**Product**
An infrared-controlled desktop turret that aims and launches foam darts.

**Who and why**
- Our start-up sells build-it-yourself kits to hobbyists and school clubs. First sets must reach users this season, and they will ask for changes.
- 50 a year.

**Use**
- Holds 24 darts. One press of "fire" launches one.
- Hits a target 3 m away.
- Turns left and right without end, half a turn in 1 s. Aims 45° up and 45° down, fully loaded.
- Obeys a 38 kHz remote (left, right, up, down, fire) from 4 m.
- Stands on desks and carpet, indoors.

**Must fit**
- Our stock dart: 14 mm body, 69 mm long, three fins reaching 20 mm from its axis, 2 g. Its silicone band, a 2 mm cord, pulls with about 3 N when held at points 155 mm apart.

**Limits**
- At most 420 mm high at any aim, and inside a 480 mm circle as it turns.
- At most 800 g without darts.
- 5 V, 15 W, carried on board and charged by USB. One hour of play per charge.
- One switch stops all motion.

**Handling**
- Survives being picked up by its front end (9 N).
- Survives a hand leaning on the turning body (50 N).
- Worn moving parts can be changed with hand tools.

**Cost**
- Materials and bought parts under €130 a set, with no money for tooling.

**Maker**
- A small workshop with a lathe, mill, router, laser cutter, and resin and filament printers. Suppliers do sheet metal, moulding, casting, circuit boards and springs.

The designer's answer:

**What 24 banded darts ask for**

Each dart needs a rear holding point that lets go, a front one that stays, and 155 mm between them. The darts weigh 48 g together, so the structure that holds them matters more than the payload.

One large drum is the obvious layout. At a 28 mm pitch, 24 places put the darts on a radius of 107 mm, or 127 mm over the fins. Standing clear above the yoke, such a drum tops out near 440 mm even when level, over the 420 mm limit.

I use four drums with six places each, 66.6 mm from a common axis. A 144 mm tube between a pronged hub and a hooked cap gives the band its length. The farthest muzzle point is about 209 mm from where the pan and tilt axes cross. It sweeps a 418 mm circle and rises to about 375 mm.

**One servo for four drums**

Four drum servos would cost four times as much, so one servo drives all of them. The drum wheel must turn inside the ramp that releases the bands, whose back stands 23.6 mm from the drum's axis, so its pitch radius is only 20 mm. A central gear meshing with it directly would need a 46.6 mm radius. It would turn the drums 2.33 times as fast and multiply the servo's load by as much.

Four two-row idlers bridge the gap instead. The driver and the drum wheels all have 32 teeth, so driver and drums turn at the same speed. The idlers have 9 teeth in module 2 and 9 in module 1.25. Against so small a gear, a full-height wheel tooth would foul the root. The wheels' teeth are therefore 0.8 module high above the pitch line, where the limit is 0.89.

**Letting go of one band at a time**

The prong's seat hooks back by 12°, so the band's pull holds it in. A fixed ramp on the head plate pushes the band outward over the crest as the drum turns.

- With a friction of 0.7 (35°), the push is 3 N × tan 47° = 3.2 N.
- The ramp's end stands 23° off the drum's tangent, so the drum needs 3.2 × tan 58° = 5.1 N at 30 mm, or 0.15 N m.
- If the gears pass 75%, the servo gives 0.2 N m. It is rated 0.25 and stalls at 0.75.

The ramps release the drums 9° apart. Each ramp pushes over up to 23°, so three bands can be on their ramps at once and ask for about 0.45 N m. That is above the rating but below stall, and is to be tested. At 150°/s, 9° takes 60 ms, too short for timed moves. The fire servo therefore reports its angle. A 2 mm pin through each hub into the plate sets the drums' phase at assembly.

**Aiming a tall head**

A yoke that holds the head at its centre of mass would need cheeks more than 216 mm apart to clear the loaded darts. I put the head above a narrow cradle instead, with cheeks 56 mm apart, and accept the torque.

I estimate the loaded head at 0.4 kg, centred 17 mm ahead of the tilt axis and 70 mm above it:
- level: 0.4 × 9.81 × 0.017 = 0.07 N m
- 45° down: lever 62 mm, 0.24 N m
- lower stop, 52° down: lever 66 mm, 0.26 N m
- upper stop, 52° up: lever 45 mm, 0.18 N m

Further down, at about 60°, the lower muzzles would meet the legs. The cradle's front bolt therefore lies level with the tilt axis, where its head lands on the left cheek at 52°.

A steel-geared micro servo rated 0.25 N m and stalling at 0.75 just covers the required range on these estimates. It lies in the right cradle side. Its horn reaches 12.5 mm beyond that side, so the cheeks stand off centre and the cradle stays on the pan axis. The left side turns on an acetal axle.

**Turning without end**

A cable to the stand would need a slip ring. I put the battery and controller on the turning deck and the receiver on the head, so nothing crosses the joint.

The pan servo sits upside down in the deck and pushes against a horn held in the stand. Standing on its spline alone, the turret would load the servo with the head's 0.26 N m of tipping moment. A 6805 ball bearing around the horn takes weight and tipping, and the horn slides in a slot that passes torque only. The deck clears the four cap nuts on the stand by 1 mm and comes down on them if a lean bends it that far.

The servo stalls at 0.15 N m. With half of that on average and about 0.004 kg m² to turn, half a turn takes about 0.8 s.

**Making 50 without tooling**

Moulds can't pay at this volume, and the first users will ask for changes. That settles the processes:
- **3 mm plywood, laser-cut:** disc, legs, deck, cheeks and cradle sides. Tabs and slots locate them.
- **PLA, printed:** head plate, gears, tubes and caps. The tubes have 0.9 mm walls to save mass.
- **PETG, printed:** feet, brackets, carriers and the receiver's dome. The feet swivel and have grooved soles for carpet.
- **Acetal, turned:** shafts, axle and spacers. Idler and drum bores are reamed and run with 0.1 mm of play.
- **Bought:** three servos, aluminium horns, bearing, mast spring, controller, stop switch, power bank, and nylon M6 bolts and nuts.

**Power, leads and the remote**

The three servos draw 0.7, 1.4 and 0.8 A at stall. That is 2.9 A from a 5 V, 3 A power bank under the deck's tail. A carrier board fuses the supply and feeds the servos through one switched rail, so one switch stops them all. It is a slide switch near the board's rear edge, and its knob stands above the box.

The pan and tilt leads pass through the oval hole in the head plate. The servo and receiver leads loop behind the head with slack for tilting. The receiver stands on a spring mast, under a dome that lets infrared through.

**Building and repairing it**

The legs are bolted up and pushed into the disc. The deck follows with its servo, bearing and electronics. Then comes the yoke with cradle, head plate and idlers. Drum gears go on over their timing pins, then tubes and caps.

The headed shafts go in from the front and are screwed from behind, so every gear comes off with a screwdriver. The pan bearing is glued in, and it comes away with its two printed seats.

**Check against the brief**

- **24 darts:** they fit, but not freely. On a full load fins fold by 3 mm between the right drums and twice fully on the left. They also fold on the left cheek, by 8 mm at full down. This stays open. Loaded darts must be tested for creased fins and stray flight; if they show either, the drums must move apart and the cheek be cut back.
- **One dart per press, 3 m target:** to be tested.
- **Band length:** met, about 155 mm.
- **Endless pan:** met over the required 45° each way. **Half a turn in 1 s:** to be tested.
- **45° up and down, loaded:** the travel is met, with 52° each way. The torque is to be tested: 0.24 N m against 0.25 rated leaves only 4%, on an estimated mass. Few servos of this case size reach 0.75 N m at 5 V, so a real type must be found before ordering. One that stalls at 0.5 would still hold the head, but above its rating. The balancing spring asked for below will take most of this load, so it must be worked out before the servo is chosen.
- **Desk and carpet:** to be tested.
- **Remote at 4 m:** to be tested. The receiver shares the switched rail, so it is deaf while the switch is off.
- **Height and circle:** met, about 375 mm of 420 and 418 mm of 480.
- **Mass:** open until the last parts are in. I estimate 615 g, perhaps towards 715 g with print infill. The balancing spring, stronger bearing seats and any clutch or larger bank must fit in the 85 g left below 800 g.
- **5 V, 15 W:** not shown yet. All three stalled draw 14.5 W, which leaves 0.1 A for the controller, so the stall currents must be measured on the servos chosen. **USB charging:** met. **One hour:** to be tested. The bank's 2.6 Ah × 3.7 V = 9.6 Wh last 38 minutes at 15 W, so play must average well under 9.6 W, or the bank must grow.
- **Stop switch:** missed in part. It cuts all three drives, but the head then sinks to a stop. A spring between yoke and cradle must balance the head, with enough friction at the tilt pivot to hold what full or empty drums leave over; both have to be worked out.
- **9 N pick-up:** 9 N × 165 mm on the stem's 23 by 7 mm section gives 8 MPa. I estimate 22 MPa at its corners. To be tested. About the tilt axis the lift gives 9 N × 144 mm = 1.3 N m, which overruns the servo's 0.75 N m and drives the head towards its upper stop. Gears and stop must be worked out for that, or a slipping clutch added.
- **50 N lean:** missed at the pan bearing. The feet hold: the tail's corners stand 119 mm out, and feet 170 mm from the centre put the line between two of them 170 / √2 = 120 mm out. At 117 mm that line would be only 83 mm out, and the turret would tip. The longer legs weigh 15 g more and bend more, which is to be tested. But a lean at the deck's round edge puts up to 50 × 0.06 = 3 N m on the glued bearing before the deck meets the nuts. Its seats are laid out for 0.3 N m, and the tail's corners bring 50 × 0.119 = 6 N m. Nuts set closer would rub on a warped deck and, with the line between two of them only 50 / √2 = 35 mm out, still leave the bearing 50 × (0.119 − 0.035) = 4.2 N m. The seats and their screws must therefore hold all 6 N m, which is to be worked out and tested.
- **Hand tools:** met for gears, shafts and drums. The servos unscrew too; the pan bearing is changed with its seats, the tilt axle with its cheek.
- **Cost:** not costed, so the parts list must be priced against €130 before release. No piece needs a mould or die. The single drum servo, laser-cut plywood and printing serve it.

Two more weak spots remain. Nothing brakes the tilt, so the head sinks to a stop without power. And at 45° down, a dart from the lower right drum strikes a foot that lies in its way: its path runs about 16 mm from the foot's pin, where the leg's round end and the dart's body need 12 + 7 = 19 mm. Up to 40° down, even its fins pass. The leg's round end and the foot's lug must be made smaller round the pin to let it through.

The model that follows still lacks the balancing spring with its friction, bearing seats and screws that hold 6 N m, tilt gears and a stop worked out for the pick-up, and a free path for that dart. I hold back the first kits until all of them are in. Whether they still reach users this season depends on this work, which must be scheduled.

design.py (build123d, millimetres) builds the pieces and their assembly, and ends with product, the parts list, where each made piece names the folder of its shop programs. Its other words: bodies: what moves as one, the first standing still; joins: how the copies of a body hold; joints: a tree, each at 0 in the pose drawn; lifted: off the floor for this move; stops: copies that meet at the end of a range; couples: gears, screws, belts and cables; cables: drawn only; order: each copy with the way it comes from, and how far; show: about six seconds of the product at work; prop: only held or worked on; bends: pressed aside as the other moves; in_place: wound, tied or threaded where it sits; yearly: how many are made in a year; spec: the ratings, loads, sizes and flows of such a product; drives: what moves each axis; tools: tool points with their payload. Part 1 of 2:

FILE: design.py
"""Infrared pan-tilt dart turret: a plywood stand and yoke with a printed four-drum head."""
from math import acos, atan2, cos, degrees, hypot, pi, radians, sin, tan

from build123d import *


# Stock and fits
PLY = 3
SLOT_PLAY = 0.2  # loose tab in a laser-cut slot
PRESS, TIGHT = 0.05, 0.1  # interference of a push fit, and of a knurl in plywood
RUN, PRINT_PLAY, END_PLAY = 0.3, 0.4, 0.2  # running fit, printed pivot, each side of a gear
LEAD_IN, GLUE_GAP = 0.4, 0.2
PUSH = 0.2  # printed pocket that keys a horn
M6, M6_HOLE, M6_HEAD, M6_HEAD_H, M6_HEX_H, M6_KEY = 6, 6.4, 10, 6, 4, 5
CAP_NUT_H, CAP_NUT_HEX_H, CAP_NUT_DOME, CAP_NUT_DEPTH = 12, 4.8, 9.5, 7.2  # DIN 1587
M2, M2_HOLE, M2_HEAD, M2_HEAD_H = 2, 2.2, 4, 1.6
SMALL_TAPPER, EAR_TAPPER, SMALL_PILOT = (2, 8, 3.8, 1.66), (2, 10, 3.8, 1.66), 1.7  # thread, length, head, head height
LARGE_TAPPER, LARGE_PILOT, LARGE_HOLE = (2.9, 13, 5.5, 2.4), 2.5, 3.3

# Micro servo, SG90 pattern: z = 0 is the underside of the ears
SERVO_L, SERVO_W, SERVO_AXIS = 22.8, 12.2, 6.1
SERVO_EARS, SERVO_EAR_T, SERVO_PITCH, EAR_HOLE = 32.3, 2.5, 27.8, 2
SERVO_UP, SERVO_DOWN, STEEL_SERVO_DOWN = 6.8, 15.9, 18.5  # the steel-geared ones are deeper
SERVO_COLLAR, SERVO_COLLAR_H, SERVO_LOBE = 11.6, 4, 5.6
SERVO_LEAD_Z = 4  # lead outlet above the floor of the case
SERVO_PLAY = 0.5
SPLINE_D, SPLINE_ROOT, SPLINE_TEETH, SPLINE_H, SPLINE_GRIP, SPLINE_TAPPED = 4.8, 4.4, 21, 3, 2.5, 5
SERVO_MID = SERVO_AXIS - SERVO_L / 2
EAR_HOLES = [(SERVO_MID + side * SERVO_PITCH / 2, 0) for side in (-1, 1)]
SPLINE_TOP = SERVO_UP + SERVO_COLLAR_H + SPLINE_H
HORN_HUB, HORN_L, HORN_W, HORN_T, HORN_WEB = 7, 20, 8, 3, 4.2  # aluminium double horn
HORN_HOLES, DRIVER_HOLE = [(-7, 0), (7, 0)], 5  # tapped M2, and the way to the spline screw
HORN_TOP = SPLINE_TOP + HORN_WEB
SERVO_BRACKET, SERVO_BRACKET_T = (36, 17), 5

# Stand
LEG_ANGLES = [-115 + 90 * k for k in range(4)]
DISC_D, DISC_Z = 120, 85.5
FOOT_R, FOOT_Z, FOOT_PIN, FOOT_PIN_BORE = 170, 17, 6.5, 2  # the line between two feet lies outside the deck's tail
FOOT_SWING = [-24, 155]  # until the sole meets the leg
LEG_END_R, LEG_INNER_R, KNEE_Z = 12, 34, 79.5
LEG_HEEL, HEEL_ROUND = (LEG_INNER_R, 64.5), 10
LEG_BOLT, BRACKET_R = (59, 63), 13
GLIDE_R = 50
GLIDE_NECK = 4
RIM_TAB = 4.5
INNER_TAB_R, INNER_TAB = 39.5, 7
SOLE_L, SOLE_W, SOLE_T, SOLE_ROUND = 38, 17, 4.5, 4
TREADS, TREAD_PITCH, TREAD_W = 8, 4, 1.8
LUG_L, LUG_R, LUG_W = 31, 11.5, 2 * (PLY - RUN)
LUG_RIM, LUG_RECESS, LUG_BOSS = 1.6, 1.4, 11
DISC_TOP = DISC_Z + PLY
GLIDE_HEAD_Z = DISC_Z - GLIDE_NECK

# Deck and yoke
GLIDE_GAP = 1  # the deck runs on its bearing, and comes down on the cap nuts only when it is leant on
DECK_Z = DISC_TOP + CAP_NUT_H + GLIDE_GAP
DECK_TOP = DECK_Z + PLY
BEARING_BORE, BEARING_D, BEARING_W, INNER_RING, OUTER_RING = 25, 37, 7, 28.8, 29.3  # ball bearing 6805 round the pan horn
BEARING_Z = DECK_Z - SERVO_BRACKET_T - BEARING_W
PAD_SHOULDER, PAD_SEAT_L, PAD_SCREWS = 28, 6, [(x, y) for x in (-4.5, 4.5) for y in (-7.5, 7.5)]
SKIRT_D, SKIRT_L, SKIRT_SHOULDER, SKIRT_RELIEF = 43, 6.4, 33, 0.6
DECK_TAIL, DECK_TAIL_W, DECK_ROUND = 107, 104, 4
TILT_H = 70  # tilt axis above the deck
CHEEK_W, CHEEK_CROWN, CHEEK_ROUND = 50, 14, 8
CHEEK_SHOULDER, CHEEK_BEVEL = 15, 17  # the rear corner is cut away for the prongs
RIGHT_SHOULDER, BROW_SLOPE = 5, 66
TENON_W, TENON_OUT, TENON_BAR = 24, 8.5, 10  # through the deck
TENON_SCREW = (0, -TILT_H - PLY - SERVO_BRACKET_T / 2)
YOKE_BAR = (18, -58)
CHEEK_GAP, CRADLE_GAP = 56, 36
TILT_SERVO_X = CRADLE_GAP / 2 - SERVO_EAR_T
RIGHT_CHEEK_X = TILT_SERVO_X + HORN_TOP
LEFT_CHEEK_X = RIGHT_CHEEK_X - CHEEK_GAP - PLY
AXLE_HEAD, AXLE_HEAD_T = 15, 2
AXLE_SEAT, AXLE_JOURNAL, AXLE_THREAD_L, AXLE_RELIEF, AXLE_RELIEF_L = 10, 8, 6.7, 4.6, 1.5
AXLE_SEAT_L = -CRADLE_GAP / 2 - PLY - LEFT_CHEEK_X - SLOT_PLAY
AXLE_JOURNAL_L = PLY + SLOT_PLAY + RUN
SPACER_D = 10
SPACER_THREAD_L, M6_TAP_DRILL = 15, 5

# Cradle: y and z from the tilt axis
ELEVATION = 1
NOSE, NOSE_R = (-49, 0), 10  # level with the tilt axis, so that the lower stop keeps the muzzles off the legs
TILT_UP = 52  # until the head plate's left tenon lands on the left cheek's heel
TILT_DOWN = degrees(atan2(NOSE[1], -NOSE[0]) + acos((CHEEK_W + M6_HEAD) / 2 / hypot(*NOSE)))  # until the nose bolt's head meets that cheek
CRADLE_BELLY, CRADLE_CHIN, CRADLE_THROAT = -16, -20, 19
POST_FRONT, POST_REAR, POST_TOP, POST_FOOT = 16, 36, 44, 4
LUG_REAR, LUG_FOOT, MAST_BOLT = 52, 24, (43, 33)  # lug for the mast
CRADLE_ROUND = 4

# Head plate: x and y from the fire axis, z forward from its front face
PLATE_Y, FIRE_H = 22, 74
PLATE_T, ARMPIT_ROUND = 7, 5
STEM_FOOT = -70
TAB_H, TAB_Y, TAB_OUT, STEM_SCREW_Y = 16, -51, 4, -66  # tenons through the cradle sides, and a screw through the right one
STEM_SCREW = (PLATE_Y + PLATE_T / 2, FIRE_H + STEM_SCREW_Y)
OVAL_W, OVAL_H, OVAL_Y, OVAL_BEVEL = 13, 21, -53, 0.6
RAIL_IN, RAIL_OUT, STRUT_Y, STRUT_W, WINDOW_IN = 68, 76, 4.5, 3, 41
ARMPIT, ELBOW, SHOULDER = (CRADLE_GAP / 2, -18), (28, -21), (17, 26)
WINDOW_RISE, WINDOW_ROUND = 17, 2.5
DRUM_PAD_R = 14
CORNER_R = 34.5
RAMP_FACE, RAMP_END, RAMP_LEAD, RAMP_T, RAMP_GAP = 28, 30.5, 4, 3, 0.35  # face and end are measured from the drum's axis
RAMP_LIP, RAMP_LAND, RAMP_UNDERCUT = 3, 0.25, 25  # the face overhangs, so that a band can't climb into the gap
# The ramps' ends fire the drums one by one, 9 degrees apart; the right ones do so before a dart reaches the cheek or the drum below.
RAMP_ANGLES = [177, 294, 175, 243]
LOAD_TURN = 10  # clockwise to the loading position, where all 24 prongs stand clear of the ramps
TIMING_R, TIMING_HOLE = 10.5, 2.2  # there a 2 mm pin drops through each drum gear into the plate, at the right tooth only
BOSS_WALL, BOSS_H = 2.5, 0.4

# Gear train: each idler has two rows of teeth, so that the drums turn once for each turn of the driver
MODULE, PRESSURE_ANGLE, WHEEL_TEETH = 2, 25, 32
FINE_MODULE, IDLER_TEETH = 1.25, 9
STUB, BACKLASH = 0.8, 0.2  # in modules: the wheels' teeth are short and thin, the idlers' are full
UPPER_ANGLE, LOWER_ANGLE = 38, -26
ARM_ANGLES = [180 - UPPER_ANGLE, UPPER_ANGLE, 180 - LOWER_ANGLE, LOWER_ANGLE]
IDLER_R = MODULE * (WHEEL_TEETH + IDLER_TEETH) / 2
DRUM_R = IDLER_R + FINE_MODULE * (WHEEL_TEETH + IDLER_TEETH) / 2
GEAR_Z = BOSS_H + END_PLAY
IDLER_W, PINION_W = 3.6, 5
IDLER_TOP, WHEEL_Z = GEAR_Z + IDLER_W + PINION_W, GEAR_Z + IDLER_W + 2 * END_PLAY
FIRE_SERVO_Z = -PLATE_T - SERVO_EAR_T
DRIVER_WEB, DRIVER_RECESS, DRIVER_FLOOR, DRIVER_POCKET, DRIVER_WALL = 1.6, 55, 3, 2.6, 2  # cored from behind
DRIVER_W = FIRE_SERVO_Z + HORN_TOP + DRIVER_FLOOR - GEAR_Z
DRUM_BORE, IDLER_BORE, SHAFT_PLAY, DRUM_FLOAT, SOCKET_FLOOR = 9, 5, 0.1, 0.1, 3
LONG_HEAD = (12, 2)
SHORT_HEAD = (6.5, 1)
SHAFT_FOOT = SOCKET_FLOOR - PLATE_T

# Drum
PLACES = 6
FLANGE_Z, FLANGE_D, FLANGE_T = 13, 56, 2
PRONG_R, PRONG_W, PRONG_T = 33, 3.8, 4.5
PRONG_SWEEP = 25  # the leading flank leans back, which helps the band outward
SEAT_HOOK, CREST_R, SLIP_BEVEL = 12, 30, 55  # the seat hooks back to a crest, so a band's pull holds it in; beyond the crest it slips off
STEP_D, CUP_L, CUP_WALL, SLEEVE_OD, BEARING_TOP = 45, 18.5, 1.4, 12, 30
TUBE_D, TUBE_WALL, TUBE_L = 42, 0.9, 144
KEY_W, KEY_H, KEY_ANGLE = 2, 1, 30  # rib that lines the hooks up with the prongs
PIPS, PIP_H, PIP_L, PIP_W, PIP_AT = 3, 0.4, 2.4, 4, 6.5  # catches inside both ends of the tube
RIM_D, RIM_BORE, RIM_L, RIM_STEP, CAP_SPIGOT_L = 43.5, 37, 4, 0.8, 10
CAP_FLOOR, CAP_FLOOR_T, CAP_DISH, CAP_DISH_DEPTH = 5, 1.6, 24, 0.4
HOOK_R, HOOK_D, HOOK_L, HOOK_LEAN, HOOK_SUNK = 19.6, 3.6, 3, 30, 1.2
HOOK_RIB_R, HOOK_RIB_W = 15.5, 1.8
CREST_Z = FLANGE_Z - (CREST_R - FLANGE_D / 2) * tan(radians(SEAT_HOOK))
TUBE_Z = FLANGE_Z + PRONG_T
TUBE_BORE = TUBE_D - 2 * TUBE_WALL
CAP_Z = TUBE_Z + TUBE_L

# Shafts: diameter, height of the shoulder, head, pilot hole and its depth
SHORT_SHAFT = (IDLER_BORE - SHAFT_PLAY, IDLER_TOP + END_PLAY, SHORT_HEAD, SMALL_PILOT, SMALL_TAPPER[1] - SOCKET_FLOOR + 1.5)
LONG_SHAFT = (DRUM_BORE - SHAFT_PLAY, BEARING_TOP + DRUM_FLOAT, LONG_HEAD, LARGE_PILOT, LARGE_TAPPER[1] - SOCKET_FLOOR + 1.5)

# Darts
DART_Z, DART_L, DART_TAIL, DART_NOSE = 20, 69, 12, 14
FIN_R, FIN_ROOT, FIN_TIP, FIN_T = 20, 24, 4, 2.2
CORD_D, CORD_SPREAD, CORD_FLARE, CORD_BEND, LOOP_HEIGHT = 2, 1.05, 8, 1.6, 2.7
BAND_R, DART_R = (FLANGE_D + CORD_D) / 2 + 0.1, (TUBE_D + DART_NOSE) / 2 + 0.1  # the band lies at the flange's edge, the dart on its tube
DART_ROLL = 7  # so that the fins of neighbours pass each other
LOADED = [[166], [96], [113, 293], [95, 335]]  # where the darts lie on each drum

# Receiver mast
MAST_LEAN, MAST_D, MAST_WIRE, MAST_L = 11, 7.6, 1, 68
MAST_ROOT, MAST_SOCKET = (23, 58, 48), 8
MAST_LEAF_T, MAST_BLOCK, MAST_BLOCK_Z, MAST_WAY = 7, (19.5, 12), 36, 5.4
DOME_D, DOME_L, DOME_GRIP = 9.6, 17, 3
DOME_BORE, DOME_DEPTH = 7, 13.6
RECEIVER, RECEIVER_LENS, RECEIVER_LEG = (5, 2.8, 6.95), 2, (0.5, 0.3)  # TSOP38238
LEG_STUB, LEG_CRANK, RECEIVER_LEGS = 1.5, 3.5, 8  # its legs are cranked inward above the spring, and sleeved
RECEIVER_Z = MAST_L - DOME_GRIP + DOME_DEPTH - RECEIVER[2]

# Electronics
TRAY_Y, TRAY_WALL, TRAY_H, TRAY_FLOOR, TRAY_GAP = 75.5, 3, 5, 1.6, 28
BOX_L, BOX_W, BOX_H, BOX_WALL, BOX_LEDGE, BOX_FLOOR = 69, 35, 25, 1.6, 1, 1.6
BOX_SCREWS, BOX_POST, BOX_POST_H = [(-24, -9), (24, -9)], 7, 10
BOARD_L, BOARD_W, BOARD_T, BOARD_SUNK = 65.2, 31.2, 1.6, 2
BOARD_SCREWS, BOARD_POST, BOARD_HOLE, BOARD_ROUND = [(-28.5, 12), (28.5, 12), (-16, -12.4)], 6, 2.4, 1
PIN_PITCH, PIN_W, PIN_HOLE, PIN_BAR, PIN_OUT, PIN_TAIL = 2.54, 0.64, 1, 2.5, 6, 3
HEADERS, WAYS = [(-27, -11 + 5 * k) for k in range(4)], [3, 3, 3, 4]  # receiver, pan, tilt, fire
SWITCH, SWITCH_KNOB, SWITCH_WAYS, SWITCH_AT = (11.6, 4, 5.5), (2, 2, 4), 3, (10, 12.4)  # upright slide switch
PLUG_FRONT, PLUG_BACK, PLUG_H, PLUG_WINDOW = 1.9, 1.3, 14, (1.6, 0.6, 2.4)
KEY_WALL, KEY_WALL_H = 1, 8  # the header's back wall, between two ribs on the plug
NANO_L, NANO_W, NANO_X, NANO_ROWS, NANO_PINS = 43.2, 17.8, 1, 15.24, 15  # Arduino Nano pattern
USB_C, USB_C_GRIP, USB_C_SOCKET = (8.25, 2.4, 6.6), (12, 6.4, 22), (8.9, 3.2, 7.4)  # USB type C
USB_A, USB_A_GRIP = (12, 4.5, 12), (16, 8, 28)  # USB type A
USB_OVERHANG, RELIEF_L, USB_CABLE = 1.2, 9, 3.5
INLET, INLET_ROOM = (8.94, 3.16, 6.8), 1  # USB-C power socket under the board's right edge, and room round its plug
INLET_X = BOARD_L / 2 - INLET[2] / 2
INLET_LEGS, INLET_SLOT = [(INLET_X + x, side * 4.32) for x in (-3, 0.8) for side in (-1, 1)], (1.2, 0.6)
BANK_L, BANK_W, BANK_ROUND, BANK_Y, BANK_PORT_Z = 94, 22, 4, 84, -2
HOLDER_WALL, HOLDER_EAR, HOLDER_EAR_T, HOLDER_VENT = 1.6, 4.5, 2.4, 14
WIRE_D = 1.2
BANK_Z = DECK_Z - RUN - BANK_W / 2
BOARD_Z = BOX_H - BOARD_SUNK - BOARD_T
NANO_TOP = PIN_BAR + BOARD_T

ON_FLOOR = (Align.CENTER, Align.CENTER, Align.MIN)
HANGING = (Align.CENTER, Align.CENTER, Align.MAX)


def polar(r, angle, about=(0, 0)):
    return (about[0] + r * cos(radians(angle)), about[1] + r * sin(radians(angle)))


def tangent_point(point, centre, r, side):
    """Where a line from the point touches the circle; side 1 lies anticlockwise."""
    dx, dy = point[0] - centre[0], point[1] - centre[1]
    return polar(r, degrees(atan2(dy, dx) + side * acos(r / hypot(dx, dy))), centre)


def corners(sketch, *points):
    return [sketch.vertices().sort_by_distance((*p, 0))[0] for p in points]


def rims(part, z, d):
    """The round edges of that diameter at that height."""
    return [e for e in part.edges().filter_by(GeomType.CIRCLE) if abs(e.arc_center.Z - z) < 1e-3 and abs(2 * e.radius - d) < 1e-3]


def gear_outline(teeth, module, addendum=1.0, thinning=0.0):
    """Involute spur gear with a tooth on +x; addendum and thinning are in modules."""
    pitch = module * teeth / 2
    base, tip, root = pitch * cos(radians(PRESSURE_ANGLE)), pitch + addendum * module, pitch - 1.25 * module
    involute = lambda r: tan(acos(base / r)) - acos(base / r)
    half = lambda r: degrees((pi / 2 - thinning) / teeth + involute(pitch) - involute(r))
    start = max(base, root)
    radii = [start + (tip - start) * (k / 5) ** 1.5 for k in range(6)]
    with BuildSketch() as outline:
        with BuildLine():
            for k in range(teeth):
                at, step = 360 * k / teeth, 360 / teeth
                for side in (-1, 1):
                    Spline([polar(r, at + side * half(r)) for r in radii])
                    if start > root:
                        Line(polar(root, at + side * half(start)), polar(start, at + side * half(start)))
                ThreePointArc(polar(tip, at - half(tip)), polar(tip, at), polar(tip, at + half(tip)))
                ThreePointArc(polar(root, at + half(start)), polar(root, at + step / 2), polar(root, at + step - half(start)))
        make_face()
    return outline.sketch


def spline_outline(play=0.0):
    """The 21-tooth servo spline."""
    with BuildSketch() as outline:
        Polygon([polar(((SPLINE_D, SPLINE_ROOT)[k % 2] + play) / 2, 180 * k / SPLINE_TEETH) for k in range(2 * SPLINE_TEETH)], align=None)
    return outline.sketch


def servo_seat(tapped):
    """Window for a micro servo whose axis is the origin, with pilot holes or open notches for its ear screws."""
    with BuildSketch() as seat:
        with Locations((SERVO_MID, 0)):
            Rectangle(SERVO_L + SERVO_PLAY, SERVO_W + SERVO_PLAY)
            if not tapped:
                SlotCenterToCenter(SERVO_PITCH, M2_HOLE + SLOT_PLAY)
        if tapped:
            with Locations(EAR_HOLES):
                Circle(SMALL_PILOT / 2)
    return seat.sketch


def horn_holes(screws):
    """The way to the spline screw, and holes for the screws round it."""
    with BuildSketch() as holes:
        Circle(DRIVER_HOLE / 2)
        with Locations(screws):
            Circle(M2_HOLE / 2)
    return holes.sketch


# ---------------------------------------------------------------- stand

def make_base_disc():
    with BuildPart() as disc:
        with BuildSketch():
            Circle(DISC_D / 2)
            with PolarLocations(DISC_D / 2, len(LEG_ANGLES)):
                Rectangle(2 * RIM_TAB + SLOT_PLAY, 2 * PLY + 2 * SLOT_PLAY, mode=Mode.SUBTRACT)
            with PolarLocations(INNER_TAB_R, len(LEG_ANGLES)):
                Rectangle(INNER_TAB + SLOT_PLAY, 4 * PLY + 4 * SLOT_PLAY, mode=Mode.SUBTRACT)
            with PolarLocations(GLIDE_R, len(LEG_ANGLES)):
                Circle(M6_HOLE / 2, mode=Mode.SUBTRACT)
            add(horn_holes(PAD_SCREWS), mode=Mode.SUBTRACT)
        extrude(amount=PLY)
    return disc.part


def strut_outline(centre, r):
    """From the underside of the disc, over the knee and round an eye; x is the radius, y the height."""
    knee = (DISC_D / 2, KNEE_Z)
    upper, lower = tangent_point(knee, centre, r, -1), tangent_point(LEG_HEEL, centre, r, 1)
    with BuildSketch() as outline:
        with BuildLine():
            Polyline(lower, LEG_HEEL, (LEG_INNER_R, DISC_Z), (DISC_D / 2, DISC_Z), knee, upper)
            ThreePointArc(upper, polar(r, -45, centre), lower)
        make_face()
        fillet(corners(outline, LEG_HEEL), HEEL_ROUND)
        with Locations((INNER_TAB_R, DISC_Z + PLY / 2)):  # keeps the leg from turning on its bolt
            Rectangle(INNER_TAB, PLY)
        with Locations(LEG_BOLT):
            Circle(M6_HOLE / 2, mode=Mode.SUBTRACT)
        with Locations((GLIDE_R, GLIDE_HEAD_Z)):  # window for the glide bolt's head
            Rectangle(M6_HEAD + SLOT_PLAY, M6_HEX_H + SLOT_PLAY, align=(Align.CENTER, Align.MAX), mode=Mode.SUBTRACT)
    return outline.sketch


def make_leg_plate():
    with BuildPart() as leg:
        with BuildSketch():
            add(strut_outline((FOOT_R, FOOT_Z), LEG_END_R))
            with Locations((FOOT_R, FOOT_Z)):
                Circle((FOOT_PIN + PRINT_PLAY) / 2, mode=Mode.SUBTRACT)
        extrude(amount=PLY)
    return leg.part


def make_leg_bracket():
    with BuildPart() as bracket:
        with BuildSketch():
            add(strut_outline(LEG_BOLT, BRACKET_R))
            with Locations((DISC_D / 2 - RIM_TAB / 2, DISC_Z + PLY / 2)):
                Rectangle(RIM_TAB, PLY)
            with Locations((GLIDE_R, DISC_Z - GLIDE_NECK / 2)):  # T-slot
                Rectangle(M6 + SLOT_PLAY, GLIDE_NECK, mode=Mode.SUBTRACT)
        extrude(amount=PLY)
    return bracket.part


def lug_outline(inset=0.0):
    """The foot's lug from the side, or what lies so far inside its edge."""
    pin, toe, r = (0, FOOT_Z), (LUG_L / 2 - inset, SOLE_T), LUG_R - inset
    flank = tangent_point(toe, pin, r, 1)
    with BuildSketch() as outline:
        with BuildLine():
            Polyline(flank, toe, (-toe[0], toe[1]), (-flank[0], flank[1]))
            ThreePointArc((-flank[0], flank[1]), polar(r, 90, pin), flank)
        make_face()
    return outline.sketch


def make_foot():
    with BuildPart() as foot:
        with BuildSketch():
            RectangleRounded(SOLE_L, SOLE_W, SOLE_ROUND)
        extrude(amount=SOLE_T)
        fillet(foot.edges().group_by(Axis.Z)[-1], 1)
        with BuildSketch(Plane.XZ):
            with GridLocations(TREAD_PITCH, 0, TREADS, 1):
                RegularPolygon(TREAD_W / 2, 4)
        extrude(amount=SOLE_W, both=True, mode=Mode.SUBTRACT)
        extrude(Plane.XZ * lug_outline(), amount=LUG_W / 2, both=True)
        fillet([e for e in foot.edges() if abs(e.center().Y) > 1 and e.center().Z > SOLE_T + 1], LEAD_IN)
        with BuildSketch(*[Plane.XZ.offset(side * LUG_W / 2) for side in (-1, 1)]):  # both sides are sunk between rim and boss
            add(lug_outline(LUG_RIM))
            with Locations((0, FOOT_Z)):
                Circle(LUG_BOSS / 2, mode=Mode.SUBTRACT)
        extrude(amount=LUG_RECESS, both=True, mode=Mode.SUBTRACT)
        with Locations(Location((0, 0, FOOT_Z), (90, 0, 0))):
            Cylinder(FOOT_PIN / 2, 4 * PLY)
            Cylinder(FOOT_PIN_BORE / 2, 4 * PLY, mode=Mode.SUBTRACT)
        chamfer([e for e in rims(foot, FOOT_Z, FOOT_PIN) if abs(e.arc_center.Y) > 1.5 * PLY], LEAD_IN)
    return foot.part


def make_horn_pad():
    """Stands on the base disc and carries the pan bearing. The horn slides in its slot, so the servo bears no weight."""
    seat, top = BEARING_BORE - GLUE_GAP, BEARING_Z - DISC_TOP + PAD_SEAT_L
    with BuildPart() as pad:
        Cylinder(PAD_SHOULDER / 2, BEARING_Z - DISC_TOP, align=ON_FLOOR)
        Cylinder(seat / 2, top, align=ON_FLOOR)
        with BuildSketch():
            SlotOverall(HORN_L + PUSH, HORN_W + PUSH)
        extrude(amount=top, mode=Mode.SUBTRACT)
        chamfer(pad.edges().group_by(Axis.Z)[-1], LEAD_IN)
        with Locations(PAD_SCREWS):
            Hole(SMALL_PILOT / 2)
    return pad.part


def make_servo_bracket():
    """Lies behind the plywood and takes a servo's ear screws."""
    with BuildPart() as bracket:
        with BuildSketch():
            with Locations((SERVO_MID, 0)):
                RectangleRounded(*SERVO_BRACKET, 3)
            add(servo_seat(tapped=True), mode=Mode.SUBTRACT)
        extrude(amount=SERVO_BRACKET_T)
    return bracket.part


# ---------------------------------------------------------------- deck and yoke

def make_deck():
    tail = (DECK_TAIL_W / 2, DECK_TAIL)
    side = tangent_point(tail, (0, 0), DISC_D / 2, -1)
    with BuildPart() as deck:
        with BuildSketch() as plan:
            with BuildLine():
                Polyline(side, tail, (-tail[0], tail[1]), (-side[0], side[1]))
                ThreePointArc((-side[0], side[1]), (0, -DISC_D / 2), side)
            make_face()
            fillet(plan.vertices().group_by(Axis.Y)[-1], DECK_ROUND)
            add(servo_seat(tapped=False), rotation=90, mode=Mode.SUBTRACT)
            with Locations([(x + PLY / 2, 0) for x in (LEFT_CHEEK_X, RIGHT_CHEEK_X)]):
                Rectangle(PLY + SLOT_PLAY, TENON_W + SLOT_PLAY, mode=Mode.SUBTRACT)
            with Locations([(x, TRAY_Y + y) for x, y in BOX_SCREWS]):
                Circle(LARGE_HOLE / 2, mode=Mode.SUBTRACT)
        extrude(amount=PLY)
    return deck.part


def cheek_outline(shoulder, brow, brow_round, *front):
    """x runs to the rear and y up, from the tilt axis; front lists the corners below the brow."""
    half = CHEEK_W / 2
    shoulder, brow, nape = (shoulder, CHEEK_CROWN), (brow, CHEEK_CROWN), (half, CHEEK_CROWN - CHEEK_BEVEL)
    with BuildSketch() as outline:
        Polygon((-half, -TILT_H), (half, -TILT_H), nape, shoulder, brow, *front, align=None)
        fillet(corners(outline, brow), brow_round)
        fillet(corners(outline, shoulder, nape, *front), CHEEK_ROUND)
        with Locations((0, -TILT_H)):
            Rectangle(TENON_W, PLY + TENON_OUT, align=(Align.CENTER, Align.MAX))
        chamfer(outline.vertices().group_by(Axis.Y)[0], 2 * LEAD_IN)
        with Locations(TENON_SCREW):
            Circle(M2_HOLE / 2, mode=Mode.SUBTRACT)
        with Locations(YOKE_BAR):
            Circle(M6_HOLE / 2, mode=Mode.SUBTRACT)
    return outline.sketch


def make_left_cheek():
    up, tenon = radians(TILT_UP), FIRE_H + TAB_Y - TAB_H / 2
    landing = lambda along: (along * cos(up) + tenon * sin(up), tenon * cos(up) - along * sin(up))  # the tenon's underside, tilted right up
    root, tip = landing((CHEEK_W / 2 - tenon * sin(up)) / cos(up)), landing(PLATE_Y + PLATE_T)
    with BuildPart() as cheek:
        with BuildSketch() as outline:
            add(cheek_outline(CHEEK_SHOULDER, -CHEEK_W / 2, CHEEK_ROUND))
            Polygon(root, (root[0], tip[1] - PLATE_T), tip, align=None)  # the heel
            fillet(corners(outline, tip), 1)
            Circle((AXLE_SEAT - TIGHT) / 2, mode=Mode.SUBTRACT)
        extrude(amount=PLY)
    return cheek.part


def make_right_cheek():
    brow = -CHEEK_CROWN * tan(radians(BROW_SLOPE / 2))
    chin = (-CHEEK_W / 2, CHEEK_CROWN - (CHEEK_W / 2 + brow) * tan(radians(BROW_SLOPE)))
    with BuildPart() as cheek:
        with BuildSketch():
            add(cheek_outline(RIGHT_SHOULDER, brow, CHEEK_CROWN, chin))
            add(horn_holes(HORN_HOLES), rotation=90, mode=Mode.SUBTRACT)
        extrude(amount=PLY)
    return cheek.part


def make_deck_bracket():
    """The pan servo's bracket, with a skirt for the pan bearing and a bar to which the cheeks' tenons are screwed."""
    ends, seat = [(LEFT_CHEEK_X + PLY, 90), (RIGHT_CHEEK_X, -90)], BEARING_D + GLUE_GAP
    with BuildPart() as bracket:
        with BuildSketch():
            with Locations((0, RIGHT_CHEEK_X)):
                Rectangle(TENON_BAR, CHEEK_GAP, align=(Align.CENTER, Align.MAX))
            with Locations((SERVO_MID, 0)):
                RectangleRounded(*SERVO_BRACKET, 3)
            Circle(SKIRT_D / 2)
            add(servo_seat(tapped=True), mode=Mode.SUBTRACT)
        extrude(amount=SERVO_BRACKET_T)
        with BuildSketch(Plane.XY.offset(SERVO_BRACKET_T)):
            Circle(SKIRT_D / 2)
            Circle(seat / 2, mode=Mode.SUBTRACT)
        extrude(amount=SKIRT_L)
        chamfer(rims(bracket, SERVO_BRACKET_T + SKIRT_L, seat), LEAD_IN)
        with Locations((0, 0, SERVO_BRACKET_T)):  # the shoulder touches the outer ring only
            Cylinder(SKIRT_SHOULDER / 2, SKIRT_RELIEF, align=HANGING, mode=Mode.SUBTRACT)
        with Locations([Location((0, y, SERVO_BRACKET_T / 2), (turn, 0, 0)) for y, turn in ends]):
            Cylinder(SMALL_PILOT / 2, SMALL_TAPPER[1] - PLY + 1, align=HANGING, mode=Mode.SUBTRACT)
    return bracket.part


def spacer(length):
    """Tapped M6 from both ends."""
    with BuildPart() as bar:
        Cylinder(SPACER_D / 2, length, align=ON_FLOOR)
        Hole(M6_TAP_DRILL / 2)
        with Locations(Location((0, 0, length)), Location((0, 0, 0), (180, 0, 0))):
            CounterSinkHole(M6 / 2, M6_HOLE / 2, SPACER_THREAD_L, 90)
    return bar.part


def make_yoke_spacer():
    return spacer(CHEEK_GAP)


def make_cradle_spacer():
    return spacer(CRADLE_GAP)


def axle_profile():
    """Radius and length from the underside of the head to the threaded tip."""
    journal = AXLE_SEAT_L + AXLE_JOURNAL_L
    tip, lead = journal + AXLE_THREAD_L, (M6 - AXLE_RELIEF) / 2
    return [(AXLE_HEAD / 2, -AXLE_HEAD_T), (AXLE_HEAD / 2, 0), (AXLE_SEAT / 2, 0),
            (AXLE_SEAT / 2, AXLE_SEAT_L - RUN), (AXLE_SEAT / 2 - RUN, AXLE_SEAT_L), (AXLE_JOURNAL / 2, AXLE_SEAT_L),
            (AXLE_JOURNAL / 2, journal - RUN), (AXLE_JOURNAL / 2 - RUN, journal), (AXLE_RELIEF / 2, journal),
            (AXLE_RELIEF / 2, journal + AXLE_RELIEF_L), (M6 / 2, journal + AXLE_RELIEF_L), (M6 / 2, tip - lead), (M6 / 2 - lead, tip)]


def make_tilt_axle():
    profile = axle_profile()
    with BuildPart() as axle:
        with BuildSketch(Plane.XZ):
            Polygon((0, profile[0][1]), *profile, (0, profile[-1][1]), align=None)
        revolve(axis=Axis.Z)
    return axle.part


# ---------------------------------------------------------------- cradle

def cradle_outline(rear):
    """x runs to the rear and y up, from the tilt axis; rear lists the corners behind the post."""
    throat, chin, belly, peak = (POST_FRONT, CRADLE_THROAT), (CRADLE_CHIN, CRADLE_BELLY), (POST_FRONT, CRADLE_BELLY), (POST_FRONT, POST_TOP)
    upper, lower = tangent_point(throat, NOSE, NOSE_R, 1), tangent_point(chin, NOSE, NOSE_R, -1)
    with BuildSketch() as outline:
        with BuildLine():
            Polyline(lower, chin, belly, *rear, peak, throat, upper)
            ThreePointArc(upper, polar(NOSE_R, 180, NOSE), lower)
        make_face()
        fillet(corners(outline, throat, chin, belly, peak, *rear), CRADLE_ROUND)
        with Locations(NOSE):
            Circle(M6_HOLE / 2, mode=Mode.SUBTRACT)
        with Locations((PLATE_Y + PLATE_T / 2, FIRE_H + TAB_Y)):
            Rectangle(PLATE_T + RUN, TAB_H + RUN, mode=Mode.SUBTRACT)
    return outline.sketch


def make_left_cradle_side():
    with BuildPart() as side:
        with BuildSketch():
            add(cradle_outline([(POST_REAR, POST_FOOT), (POST_REAR, POST_TOP)]))
            Circle((AXLE_JOURNAL + RUN) / 2, mode=Mode.SUBTRACT)
        extrude(amount=PLY)
    return side.part


def make_right_cradle_side():
    with BuildPart() as side:
        with BuildSketch():
            add(cradle_outline([(LUG_REAR, LUG_FOOT), (LUG_REAR, POST_TOP)]))
            add(servo_seat(tapped=False), mode=Mode.SUBTRACT)
            with Locations(STEM_SCREW):
                Circle(M2_HOLE / 2, mode=Mode.SUBTRACT)
            with Locations(MAST_BOLT):
                Circle(M6_HOLE / 2, mode=Mode.SUBTRACT)
        extrude(amount=PLY)
    return side.part


def make_mast_foot():
    """Clamped inside the right cradle side; its block bears on that side's rear edge."""
    inner, front, top = CRADLE_GAP / 2 - MAST_LEAF_T, LUG_REAR + SLOT_PLAY, MAST_ROOT[2] + MAST_SOCKET
    with BuildPart() as foot:
        with BuildSketch(Plane.YZ.offset(inner)):
            with Locations(MAST_BOLT):
                Circle(M6 + 1)
            Polygon(polar(M6 + 1, -60, MAST_BOLT), (front + MAST_BLOCK[1], MAST_BLOCK_Z), (front + MAST_BLOCK[1], top),
                    (front, top), polar(M6 + 1, 150, MAST_BOLT), align=None)
            with Locations(MAST_BOLT):
                Circle(M6_HOLE / 2, mode=Mode.SUBTRACT)
        extrude(amount=MAST_LEAF_T)
        with Locations((inner, front, MAST_BLOCK_Z)):
            Box(*MAST_BLOCK, top - MAST_BLOCK_Z, align=Align.MIN)
        with Locations(Location(MAST_ROOT, (0, -MAST_LEAN, 0))):
            Cylinder((MAST_D + GLUE_GAP) / 2, 2 * MAST_SOCKET, align=ON_FLOOR, mode=Mode.SUBTRACT)
            Cylinder(MAST_WAY / 2, 2 * MAST_SOCKET, align=HANGING, mode=Mode.SUBTRACT)
    return foot.part


def make_mast_dome():
    """The spring's end stops on the shoulder, and the receiver against the gabled roof."""
    ridge, socket = (RECEIVER[1] + GLUE_GAP) / 2, (MAST_D + GLUE_GAP) / 2
    with BuildPart() as room:
        Cylinder(DOME_BORE / 2, DOME_DEPTH, align=ON_FLOOR)
        with BuildSketch(Plane.YZ):
            Polygon((-ridge - DOME_DEPTH, 0), (ridge + DOME_DEPTH, 0), (ridge, DOME_DEPTH), (-ridge, DOME_DEPTH), align=None)
        extrude(amount=DOME_D, both=True, mode=Mode.INTERSECT)
        Cylinder(socket, DOME_GRIP, align=ON_FLOOR)
        with Locations((0, 0, DOME_GRIP)):
            Cone(socket, DOME_BORE / 2, socket - DOME_BORE / 2, align=ON_FLOOR)
    with BuildPart() as dome:
        with BuildSketch(Plane.XZ):
            with BuildLine():
                crown = (0, DOME_L - DOME_D / 2)
                Polyline((0, DOME_L), (0, 0), (DOME_D / 2, 0), polar(DOME_D / 2, 0, crown))
                CenterArc(crown, DOME_D / 2, 0, 90)
            make_face()
        revolve(axis=Axis.Z)
        add(room.part, mode=Mode.SUBTRACT)
    return dome.part


# ---------------------------------------------------------------- head

def release_ramp():
    """A wall that pushes a band outward over its prong's crest as the drum turns clockwise; its end lies on +x."""
    lean, top = acos(RAMP_FACE / RAMP_END), CREST_Z - RAMP_GAP
    end, foot, turn = -RAMP_END * sin(lean), RAMP_FACE - RAMP_LIP * tan(radians(RAMP_UNDERCUT)), (0, 0, degrees(lean))
    back, lip = foot - RAMP_T, top - RAMP_LAND
    with BuildPart() as ramp:
        with BuildSketch(Plane.XY.rotated(turn)):
            Polygon((back, end), (RAMP_FACE, end), (RAMP_FACE, 0), (foot, RAMP_LEAD), (back, RAMP_LEAD), align=None)
        extrude(amount=top)
        with BuildSketch(Plane.XZ.rotated(turn)):
            Polygon((foot, 0), (RAMP_END, 0), (RAMP_END, lip), (RAMP_FACE, lip), (foot, lip - RAMP_LIP), align=None)
        extrude(amount=RAMP_END, both=True, mode=Mode.SUBTRACT)
        with BuildSketch(Plane.XY.rotated(turn)):  # web to the drum's pad
            Polygon((0, end), (foot, end), (foot, RAMP_LEAD), (0, RAMP_LEAD), align=None)
        extrude(amount=-PLATE_T)
    return ramp.part


def make_head_plate():
    upper, lower = polar(DRUM_R, UPPER_ANGLE), polar(DRUM_R, LOWER_ANGLE)
    upper_tip, lower_tip = polar(CORNER_R, 0, upper), polar(CORNER_R, 0, lower)
    flank = CORNER_R - DRUM_PAD_R  # the outer corners are square
    stem, tab = CRADLE_GAP / 2, CRADLE_GAP / 2 + PLY + TAB_OUT
    with BuildPart() as plate:
        with BuildSketch() as plan:
            Polygon((0, STEM_FOOT), (stem, STEM_FOOT), ARMPIT, ELBOW, polar(DRUM_PAD_R, -120, lower),
                    (lower_tip[0] - flank, lower[1] - flank), lower_tip, (RAIL_OUT, lower[1] + lower_tip[0] - RAIL_OUT),
                    (RAIL_OUT, upper[1] - upper_tip[0] + RAIL_OUT), upper_tip, (upper_tip[0] - flank, upper[1] + flank),
                    polar(DRUM_PAD_R, 135, upper), SHOULDER, (0, SHOULDER[1]), align=None)
            fillet(corners(plan, ARMPIT), ARMPIT_ROUND)
            with Locations((0, TAB_Y)):
                Rectangle(tab, TAB_H, align=(Align.MIN, Align.CENTER))
            chamfer([v for v in plan.vertices() if abs(v.X - tab) < 1e-3], 2 * LEAD_IN)
            for way in (-1, 1):
                edge = STRUT_Y + way * STRUT_W / 2
                with BuildSketch(mode=Mode.SUBTRACT) as window:
                    Polygon([(WINDOW_IN, edge), (RAIL_IN, edge), (RAIL_IN, edge + way * (WINDOW_RISE + 4)),
                             (WINDOW_IN + WINDOW_RISE, edge + way * (WINDOW_RISE + 4)), (WINDOW_IN, edge + way * 4)][::way], align=None)
                    fillet(window.vertices(), WINDOW_ROUND)
            mirror(about=Plane.YZ)
            with Locations((0, OVAL_Y)):
                SlotOverall(OVAL_H, OVAL_W, rotation=90, mode=Mode.SUBTRACT)
        extrude(amount=PLATE_T, dir=(0, 0, -1))
        chamfer(plate.faces().sort_by(Axis.Z)[-1].inner_wires().sort_by(Axis.Y)[0].edges(), OVAL_BEVEL)
        with Locations([Location(polar(DRUM_R, arm), end) for arm, end in zip(ARM_ANGLES, RAMP_ANGLES)]):
            add(release_ramp())
        for r, bore, top, hole in ((IDLER_R, IDLER_BORE, BOSS_H, M2_HOLE), (DRUM_R, DRUM_BORE, WHEEL_Z - END_PLAY, LARGE_HOLE)):
            with Locations([(*polar(r, angle), SHAFT_FOOT) for angle in ARM_ANGLES]):  # sockets for the shafts, screwed from behind
                Cylinder(bore / 2 + BOSS_WALL, top - SHAFT_FOOT, align=ON_FLOOR)
                Cylinder(bore / 2, top - SHAFT_FOOT, align=ON_FLOOR, mode=Mode.SUBTRACT)
                Cylinder(hole / 2, SOCKET_FLOOR, align=HANGING, mode=Mode.SUBTRACT)
            chamfer(rims(plate, top, bore), RUN)
        with BuildSketch():
            add(servo_seat(tapped=True), rotation=-90)
            with Locations([polar(TIMING_R, turn - LOAD_TURN, polar(DRUM_R, arm)) for arm, turn in zip(ARM_ANGLES, DRUM_TURNS)]):
                Circle(TIMING_HOLE / 2)
        extrude(amount=-PLATE_T, mode=Mode.SUBTRACT)
        with Locations(Location((stem, STEM_SCREW_Y, -PLATE_T / 2), (0, 90, 0))):
            Cylinder(SMALL_PILOT / 2, SMALL_TAPPER[1] - PLY + 1, align=HANGING, mode=Mode.SUBTRACT)
    return plate.part


def make_driver_gear():
    floor = DRIVER_W - DRIVER_FLOOR
    with BuildPart() as gear:
        extrude(gear_outline(WHEEL_TEETH, MODULE, STUB, BACKLASH), amount=DRIVER_W, dir=(0, 0, 1))
        Cylinder(DRIVER_RECESS / 2, DRIVER_W - DRIVER_WEB, align=ON_FLOOR, mode=Mode.SUBTRACT)
        with BuildSketch(Plane.XY.offset(DRIVER_W)):  # a socket keys the horn, and the spline screw clamps its floor
            SlotOverall(HORN_L + 2 * DRIVER_WALL, HORN_W + 2 * DRIVER_WALL)
        extrude(amount=-DRIVER_FLOOR - DRIVER_POCKET)
        with BuildSketch(Plane.XY.offset(floor)):
            SlotOverall(HORN_L + PUSH, HORN_W + PUSH)
        extrude(amount=-DRIVER_POCKET, mode=Mode.SUBTRACT)
        chamfer(gear.faces().filter_by(Plane.XY).filter_by_position(Axis.Z, 1, floor - 1)[0].inner_wires()[0].edges(), LEAD_IN)
        with Locations((0, 0, DRIVER_W)):
            CounterBoreHole(M2_HOLE / 2, M2_HEAD / 2 + SLOT_PLAY, M2_HEAD_H)
    return gear.part


def make_idler_gear():
    """The coarse row runs with the driver and the fine one with a drum; their teeth are in line, so any tooth will do."""
    with BuildPart() as gear:
        extrude(gear_outline(IDLER_TEETH, MODULE), amount=IDLER_W, dir=(0, 0, 1))
        extrude(Plane.XY.offset(IDLER_W) * gear_outline(IDLER_TEETH, FINE_MODULE), amount=PINION_W, dir=(0, 0, 1))
        Hole(IDLER_BORE / 2)
        chamfer(rims(gear, 0, IDLER_BORE) + rims(gear, IDLER_W + PINION_W, IDLER_BORE), RUN)
    return gear.part


def key_slot(z, length):
    """Room for the tube's rib in a spigot."""
    with BuildPart() as slot:
        with Locations(Location((*polar(TUBE_BORE / 2, KEY_ANGLE), z), (0, 0, KEY_ANGLE))):
            Box(2 * (CUP_WALL + KEY_H), KEY_W + RUN, length, align=ON_FLOOR)
    return slot.part


def pip_section(z, play=0.0):
    """A catch, or with play its groove, in a plane through the drum's axis."""
    wall, crest = TUBE_BORE / 2 + PIP_H, TUBE_BORE / 2 - PIP_H - play
    root, land = PIP_L / 2 + PIP_H, PIP_L / 2 - PIP_H
    with BuildSketch(Plane.XZ) as section:
        Polygon((wall, z - root), (wall, z + root), (crest, z + land), (crest, z - land), align=None)
    return section.sketch


def prong():
    """Points to +x, with its swept flank toward -y. Its rear face is the band's seat."""
    tip, root, edge = (PRONG_R - PRONG_W / 2, 0), TUBE_D / 2 - CUP_WALL, FLANGE_D / 2
    flank, outer = polar(PRONG_W / 2, PRONG_SWEEP - 90, tip), PRONG_R + 1
    lead = flank[1] - (flank[0] - edge) * tan(radians(PRONG_SWEEP))
    with BuildPart() as finger:
        with BuildSketch(Plane.XY.offset(CREST_Z)):
            with BuildLine():
                Polyline(polar(PRONG_W / 2, 90, tip), (root, PRONG_W / 2), (root, lead), (edge, lead), flank)
                ThreePointArc(flank, (PRONG_R, 0), polar(PRONG_W / 2, 90, tip))
            make_face()
        extrude(amount=TUBE_Z - CREST_Z, dir=(0, 0, 1))
        with BuildSketch(Plane.XZ):
            Polygon((0, FLANGE_Z), (0, 0), (outer, 0), (outer, CREST_Z + (outer - CREST_R) * tan(radians(SLIP_BEVEL))),
                    (CREST_R, CREST_Z), (edge, FLANGE_Z), align=None)
        revolve(axis=Axis.Z, mode=Mode.SUBTRACT)
    return finger.part


def make_drum_gear():
    """Wheel, pronged flange and the cup that carries the tube; z as on the head plate."""
    cup, floor = TUBE_BORE + PRESS, FLANGE_Z + FLANGE_T
    with BuildPart() as hub:
        extrude(Plane.XY.offset(WHEEL_Z) * gear_outline(WHEEL_TEETH, FINE_MODULE, STUB, BACKLASH), amount=FLANGE_Z - WHEEL_Z, dir=(0, 0, 1))
        with Locations((0, 0, FLANGE_Z)):
            Cylinder(FLANGE_D / 2, FLANGE_T, align=ON_FLOOR)
            Cylinder(STEP_D / 2, PRONG_T, align=ON_FLOOR)
            Cylinder(cup / 2, PRONG_T + CUP_L, align=ON_FLOOR)
        chamfer(rims(hub, TUBE_Z + CUP_L, cup), LEAD_IN)
        revolve(pip_section(TUBE_Z + PIP_AT, PRESS), Axis.Z, mode=Mode.SUBTRACT)
        with PolarLocations(0, PLACES):
            add(prong())
        with Locations((0, 0, floor)):
            Cylinder(cup / 2 - CUP_WALL, PRONG_T + CUP_L, align=ON_FLOOR, mode=Mode.SUBTRACT)
            Cylinder(SLEEVE_OD / 2, BEARING_TOP - floor, align=ON_FLOOR)
        chamfer(rims(hub, floor, SLEEVE_OD), BOSS_WALL)
        with Locations((0, 0, BEARING_TOP)):
            Hole(DRUM_BORE / 2)
        chamfer(rims(hub, WHEEL_Z, DRUM_BORE) + rims(hub, BEARING_TOP, DRUM_BORE), RUN)
        with Locations((TIMING_R, 0, floor)):
            Hole(TIMING_HOLE / 2)
        add(key_slot(TUBE_Z, CUP_L), mode=Mode.SUBTRACT)
    return hub.part


def shaft(d, shoulder, head, pilot, depth):
    """Goes through its gear from the front and is screwed down on its socket's floor, which sets the end play; z as on the head plate."""
    with BuildPart() as pin:
        with Locations((0, 0, shoulder)):
            Cylinder(d / 2, shoulder - SHAFT_FOOT, align=HANGING)
            Cylinder(head[0] / 2, head[1], align=ON_FLOOR)
        chamfer(rims(pin, SHAFT_FOOT, d) + rims(pin, shoulder + head[1], head[0]), RUN)
        with Locations(Location((0, 0, SHAFT_FOOT), (180, 0, 0))):
            Hole(pilot / 2, depth)
    return pin.part


def make_short_shaft():
    return shaft(*SHORT_SHAFT)


def make_long_shaft():
    return shaft(*LONG_SHAFT)

def make_drum_tube():
    with BuildPart() as tube:
        with BuildSketch():
            Circle(TUBE_D / 2)
            Circle(TUBE_BORE / 2, mode=Mode.SUBTRACT)
            with Locations(Location(polar(TUBE_BORE / 2 - KEY_H, KEY_ANGLE), KEY_ANGLE)):
                Rectangle(KEY_H + TUBE_WALL / 2, KEY_W, align=(Align.MIN, Align.CENTER))
        extrude(amount=TUBE_L)
        for z in (PIP_AT, TUBE_L - PIP_AT):
            for k in range(PIPS):
                revolve(Rot(0, 0, KEY_ANGLE + 360 * (k + 0.5) / PIPS) * pip_section(z), Axis.Z, degrees(2 * PIP_W / TUBE_BORE))
    return tube.part


def make_front_cap():
    """z = 0 bears on the end of the tube."""
    spigot, floor = TUBE_BORE + PRESS, RIM_L - CAP_FLOOR
    with BuildPart() as cap:
        Cylinder(RIM_D / 2, RIM_L - RIM_STEP, align=ON_FLOOR)
        Cylinder(RIM_D / 2 - RIM_STEP, RIM_L, align=ON_FLOOR)
        Cylinder(spigot / 2, CAP_SPIGOT_L, align=HANGING)
        Hole(RIM_BORE / 2)
        with Locations((0, 0, floor)):
            Cylinder(RIM_BORE / 2, CAP_FLOOR_T, align=HANGING)
            Cylinder(CAP_DISH / 2, CAP_DISH_DEPTH, align=HANGING, mode=Mode.SUBTRACT)
        fillet(rims(cap, RIM_L - RIM_STEP, RIM_D) + rims(cap, RIM_L, RIM_D - 2 * RIM_STEP) + rims(cap, RIM_L, RIM_BORE), LEAD_IN)
        chamfer(rims(cap, -CAP_SPIGOT_L, spigot), LEAD_IN)
        revolve(pip_section(-PIP_AT, PRESS), Axis.Z, mode=Mode.SUBTRACT)
        with BuildSketch(Plane.XY.offset(floor)):
            with PolarLocations((HOOK_RIB_R + HOOK_R) / 2, PLACES):
                SlotOverall(HOOK_R - HOOK_RIB_R, HOOK_RIB_W)
        extrude(amount=CAP_FLOOR)
        with BuildPart(mode=Mode.PRIVATE) as hook:
            Cylinder(HOOK_D / 2, HOOK_L + HOOK_D / 2, align=ON_FLOOR)
            fillet(hook.edges().group_by(Axis.Z)[-1], 0.45 * HOOK_D)
        with Locations([Rot(0, 0, 360 * k / PLACES) * Location((HOOK_R, 0, RIM_L - HOOK_SUNK), (0, HOOK_LEAN, 0)) for k in range(PLACES)]):
            add(hook.part)
        add(key_slot(-CAP_SPIGOT_L, CAP_SPIGOT_L), mode=Mode.SUBTRACT)
    return cap.part


# ---------------------------------------------------------------- electronics carriers

def make_tray():
    length, width = BOX_L + 2 * RUN, BOX_W + 2 * RUN
    with BuildPart() as tray:
        with BuildSketch():
            RectangleRounded(length + 2 * TRAY_WALL, width + 2 * TRAY_WALL, 2)
        extrude(amount=TRAY_H)
        with Locations((0, 0, TRAY_FLOOR)):
            Box(length, width, TRAY_H, align=ON_FLOOR, mode=Mode.SUBTRACT)
        chamfer(tray.edges().group_by(Axis.Z)[-1], LEAD_IN)
        with Locations((0, -width / 2, 0)):
            Box(TRAY_GAP, 3 * TRAY_WALL, TRAY_H, align=ON_FLOOR, mode=Mode.SUBTRACT)
        with Locations(BOX_SCREWS):
            Hole(LARGE_HOLE / 2)
    return tray.part


def make_board_box():
    with BuildPart() as box:
        with BuildSketch():
            RectangleRounded(BOX_L, BOX_W, 1)
        extrude(amount=BOX_H)
        with Locations((0, 0, BOX_FLOOR)):
            Box(BOX_L - 2 * (BOX_WALL + BOX_LEDGE), BOX_W - 2 * (BOX_WALL + BOX_LEDGE), BOX_H, align=ON_FLOOR, mode=Mode.SUBTRACT)
        with Locations((0, 0, BOARD_Z)):
            Box(BOX_L - 2 * BOX_WALL, BOX_W - 2 * BOX_WALL, BOX_H, align=ON_FLOOR, mode=Mode.SUBTRACT)
        with Locations(BOX_SCREWS):
            Cylinder(BOX_POST / 2, BOX_POST_H, align=ON_FLOOR)
            Hole(LARGE_PILOT / 2)
        with Locations([(x, y, BOARD_Z) for x, y in BOARD_SCREWS]):
            Cylinder(BOARD_POST / 2, BOARD_Z, align=HANGING)
            Cylinder(SMALL_PILOT / 2, SMALL_TAPPER[1], align=HANGING, mode=Mode.SUBTRACT)
        with Locations((BOX_L / 2, 0, BOARD_Z - (INLET[1] + USB_C_GRIP[1]) / 2 - INLET_ROOM)):  # notch for the power plug
            Box(2 * (BOX_WALL + BOX_LEDGE), USB_C_GRIP[0] + 2 * INLET_ROOM, BOX_H, align=ON_FLOOR, mode=Mode.SUBTRACT)
    return box.part


def make_battery_holder():
    """A trough that shuts the pack in against the deck; z = 0 is the deck's underside."""
    length, room = BANK_L + 2 * RUN, BANK_W + 2 * RUN
    screws = [(x, TRAY_Y + y - BANK_Y) for x, y in BOX_SCREWS]
    with BuildPart() as holder:
        with BuildSketch(Plane.YZ) as section:
            Rectangle(room + 2 * HOLDER_WALL, room + HOLDER_WALL, align=(Align.CENTER, Align.MAX))
            chamfer(section.vertices().group_by(Axis.Y)[0], HOLDER_WALL)
        extrude(amount=length / 2 + HOLDER_WALL, both=True)
        with BuildSketch():
            with Locations((0, screws[0][1] - HOLDER_EAR)):
                RectangleRounded(BOX_L, room, HOLDER_EAR, align=(Align.CENTER, Align.MIN))
            with Locations(screws):
                Circle(LARGE_HOLE / 2, mode=Mode.SUBTRACT)
        extrude(amount=-HOLDER_EAR_T)
        Box(length, room, room, align=HANGING, mode=Mode.SUBTRACT)
        with Locations((length / 2, 0, 0)):  # for the supply and charging plugs
            Box(2 * HOLDER_WALL, USB_A_GRIP[0] + 2 * INLET_ROOM, room / 2 - BANK_PORT_Z + USB_A_GRIP[1] / 2 + INLET_ROOM, align=HANGING, mode=Mode.SUBTRACT)
        with Locations((0, 0, -room)):  # lets the pack's heat out
            with GridLocations(BANK_L / 3, 0, 3, 1):
                Cylinder(HOLDER_VENT / 2, HOLDER_WALL, align=HANGING, mode=Mode.SUBTRACT)
    return holder.part


def nano_pins():
    return [(NANO_X + (k - (NANO_PINS - 1) / 2) * PIN_PITCH, side * NANO_ROWS / 2) for side in (-1, 1) for k in range(NANO_PINS)]


def header_pins(ways, at=(0, 0)):
    return [(at[0] + (k - (ways - 1) / 2) * PIN_PITCH, at[1]) for k in range(ways)]


def make_carrier_board():
    with BuildPart() as board:
        with BuildSketch():
            RectangleRounded(BOARD_L, BOARD_W, BOARD_ROUND)
            with Locations(BOARD_SCREWS):
                Circle(BOARD_HOLE / 2, mode=Mode.SUBTRACT)
            with Locations(nano_pins() + header_pins(SWITCH_WAYS, SWITCH_AT) + [pin for at, ways in zip(HEADERS, WAYS) for pin in header_pins(ways, at)]):
                Circle(PIN_HOLE / 2, mode=Mode.SUBTRACT)
            with Locations(INLET_LEGS):
                SlotOverall(*INLET_SLOT, mode=Mode.SUBTRACT)
        extrude(amount=BOARD_T)
    return board.part


# ---------------------------------------------------------------- bought parts

def servo_case(down, wires=3):
    with BuildPart() as case:
        with BuildSketch(Plane.XY.offset(-down)):
            with Locations((SERVO_MID, 0)):
                RectangleRounded(SERVO_L, SERVO_W, 0.8)
        extrude(amount=down + SERVO_UP)
        chamfer(case.edges().group_by(Axis.Z)[0], 0.6)
        for z in (-1.5, SERVO_LEAD_Z - down):  # seams between gear cover, body and bottom cover
            with BuildSketch(Plane.XY.offset(z)):
                with Locations((SERVO_MID, 0)):
                    Rectangle(SERVO_L + 1, SERVO_W + 1)
                    RectangleRounded(SERVO_L - 0.5, SERVO_W - 0.5, 0.6, mode=Mode.SUBTRACT)
            extrude(amount=0.25, mode=Mode.SUBTRACT)
        with BuildSketch():
            with Locations((SERVO_MID, 0)):
                RectangleRounded(SERVO_EARS, SERVO_W, 1)
            with Locations(EAR_HOLES):
                Circle(EAR_HOLE / 2, mode=Mode.SUBTRACT)
        extrude(amount=SERVO_EAR_T)
        with BuildSketch(Plane.XY.offset(SERVO_UP)):
            Circle(SERVO_COLLAR / 2)
            with Locations((-SERVO_COLLAR / 2 - 0.8, 0)):
                Circle(SERVO_LOBE / 2)
        extrude(amount=SERVO_COLLAR_H)
        with Locations((0, 0, SERVO_UP + SERVO_COLLAR_H)):
            Hole(SPLINE_D / 2 + 0.05, SERVO_COLLAR_H)
        with Locations((SERVO_MID, 0, -down)):  # the four case screws, sunk in the corners
            with GridLocations(SERVO_L - 3, SERVO_W - 3, 2, 2):
                Cylinder(1.8, 1.2, align=ON_FLOOR, mode=Mode.SUBTRACT)
                with Locations(Location((0, 0, 1.2), (180, 0, 0))):
                    add(make_pan_screw(1.2, 2, 2.2, 0.9))
            with GridLocations(SERVO_L, SERVO_W - 5, 2, 2):  # flutes beside their posts
                Box(0.6, 0.6, down, align=ON_FLOOR, mode=Mode.SUBTRACT)
        with Locations((SERVO_AXIS, 0, SERVO_LEAD_Z - down)):
            Box(2, wires * WIRE_D + 0.6, WIRE_D + 0.6, mode=Mode.SUBTRACT)
    return case.part


def make_servo_case():
    return servo_case(SERVO_DOWN)


def make_tilt_servo_case():
    return servo_case(STEEL_SERVO_DOWN)


def make_fire_servo_case():
    return servo_case(STEEL_SERVO_DOWN, WAYS[-1])


def make_servo_output():
    with BuildPart() as output:
        with Locations((0, 0, SERVO_UP)):
            Cylinder(SPLINE_D / 2, SERVO_COLLAR_H, align=ON_FLOOR)
        extrude(Plane.XY.offset(SPLINE_TOP - SPLINE_H) * spline_outline(), amount=SPLINE_H)
        with Locations((0, 0, SPLINE_TOP)):
            Hole(M2 / 2, SPLINE_TAPPED)
    return output.part


def make_servo_horn():
    with BuildPart() as horn:
        with Locations((0, 0, HORN_TOP)):
            Cylinder(HORN_HUB / 2, HORN_WEB + SPLINE_GRIP, align=HANGING)
        with BuildSketch(Plane.XY.offset(HORN_TOP)):
            SlotOverall(HORN_L, HORN_W)
            with Locations(HORN_HOLES):
                Circle(M2 / 2, mode=Mode.SUBTRACT)
        extrude(amount=-HORN_T)
        extrude(Plane.XY.offset(SPLINE_TOP) * spline_outline(0.02), amount=-SPLINE_H, mode=Mode.SUBTRACT)
        Hole(M2_HOLE / 2, 2 * HORN_TOP)
    return horn.part


def make_bearing_ring(inside, outside):
    with BuildPart() as ring:
        Cylinder(outside / 2, BEARING_W, align=ON_FLOOR)
        Hole(inside / 2)
        chamfer([e for z in (0, BEARING_W) for d in (BEARING_BORE, BEARING_D) for e in rims(ring, z, d)], RUN)
    return ring.part


def make_socket_bolt(length):
    with BuildPart() as bolt:
        Cylinder(M6_HEAD / 2, M6_HEAD_H, align=ON_FLOOR)
        Cylinder(M6 / 2, length, align=HANGING)
        chamfer(rims(bolt, M6_HEAD_H, M6_HEAD) + rims(bolt, -length, M6), 0.6)
        with BuildSketch(Plane.XY.offset(M6_HEAD_H)):
            RegularPolygon(M6_KEY / 2, 6, major_radius=False)
        extrude(amount=-3.3, mode=Mode.SUBTRACT)
    return bolt.part


def make_hex_bolt(length):
    with BuildPart() as bolt:
        with BuildSketch():
            RegularPolygon(M6_HEAD / 2, 6, major_radius=False, rotation=30)
        extrude(amount=M6_HEX_H)
        Cylinder(M6 / 2, length, align=HANGING)
        chamfer(rims(bolt, -length, M6), 0.6)
    return bolt.part
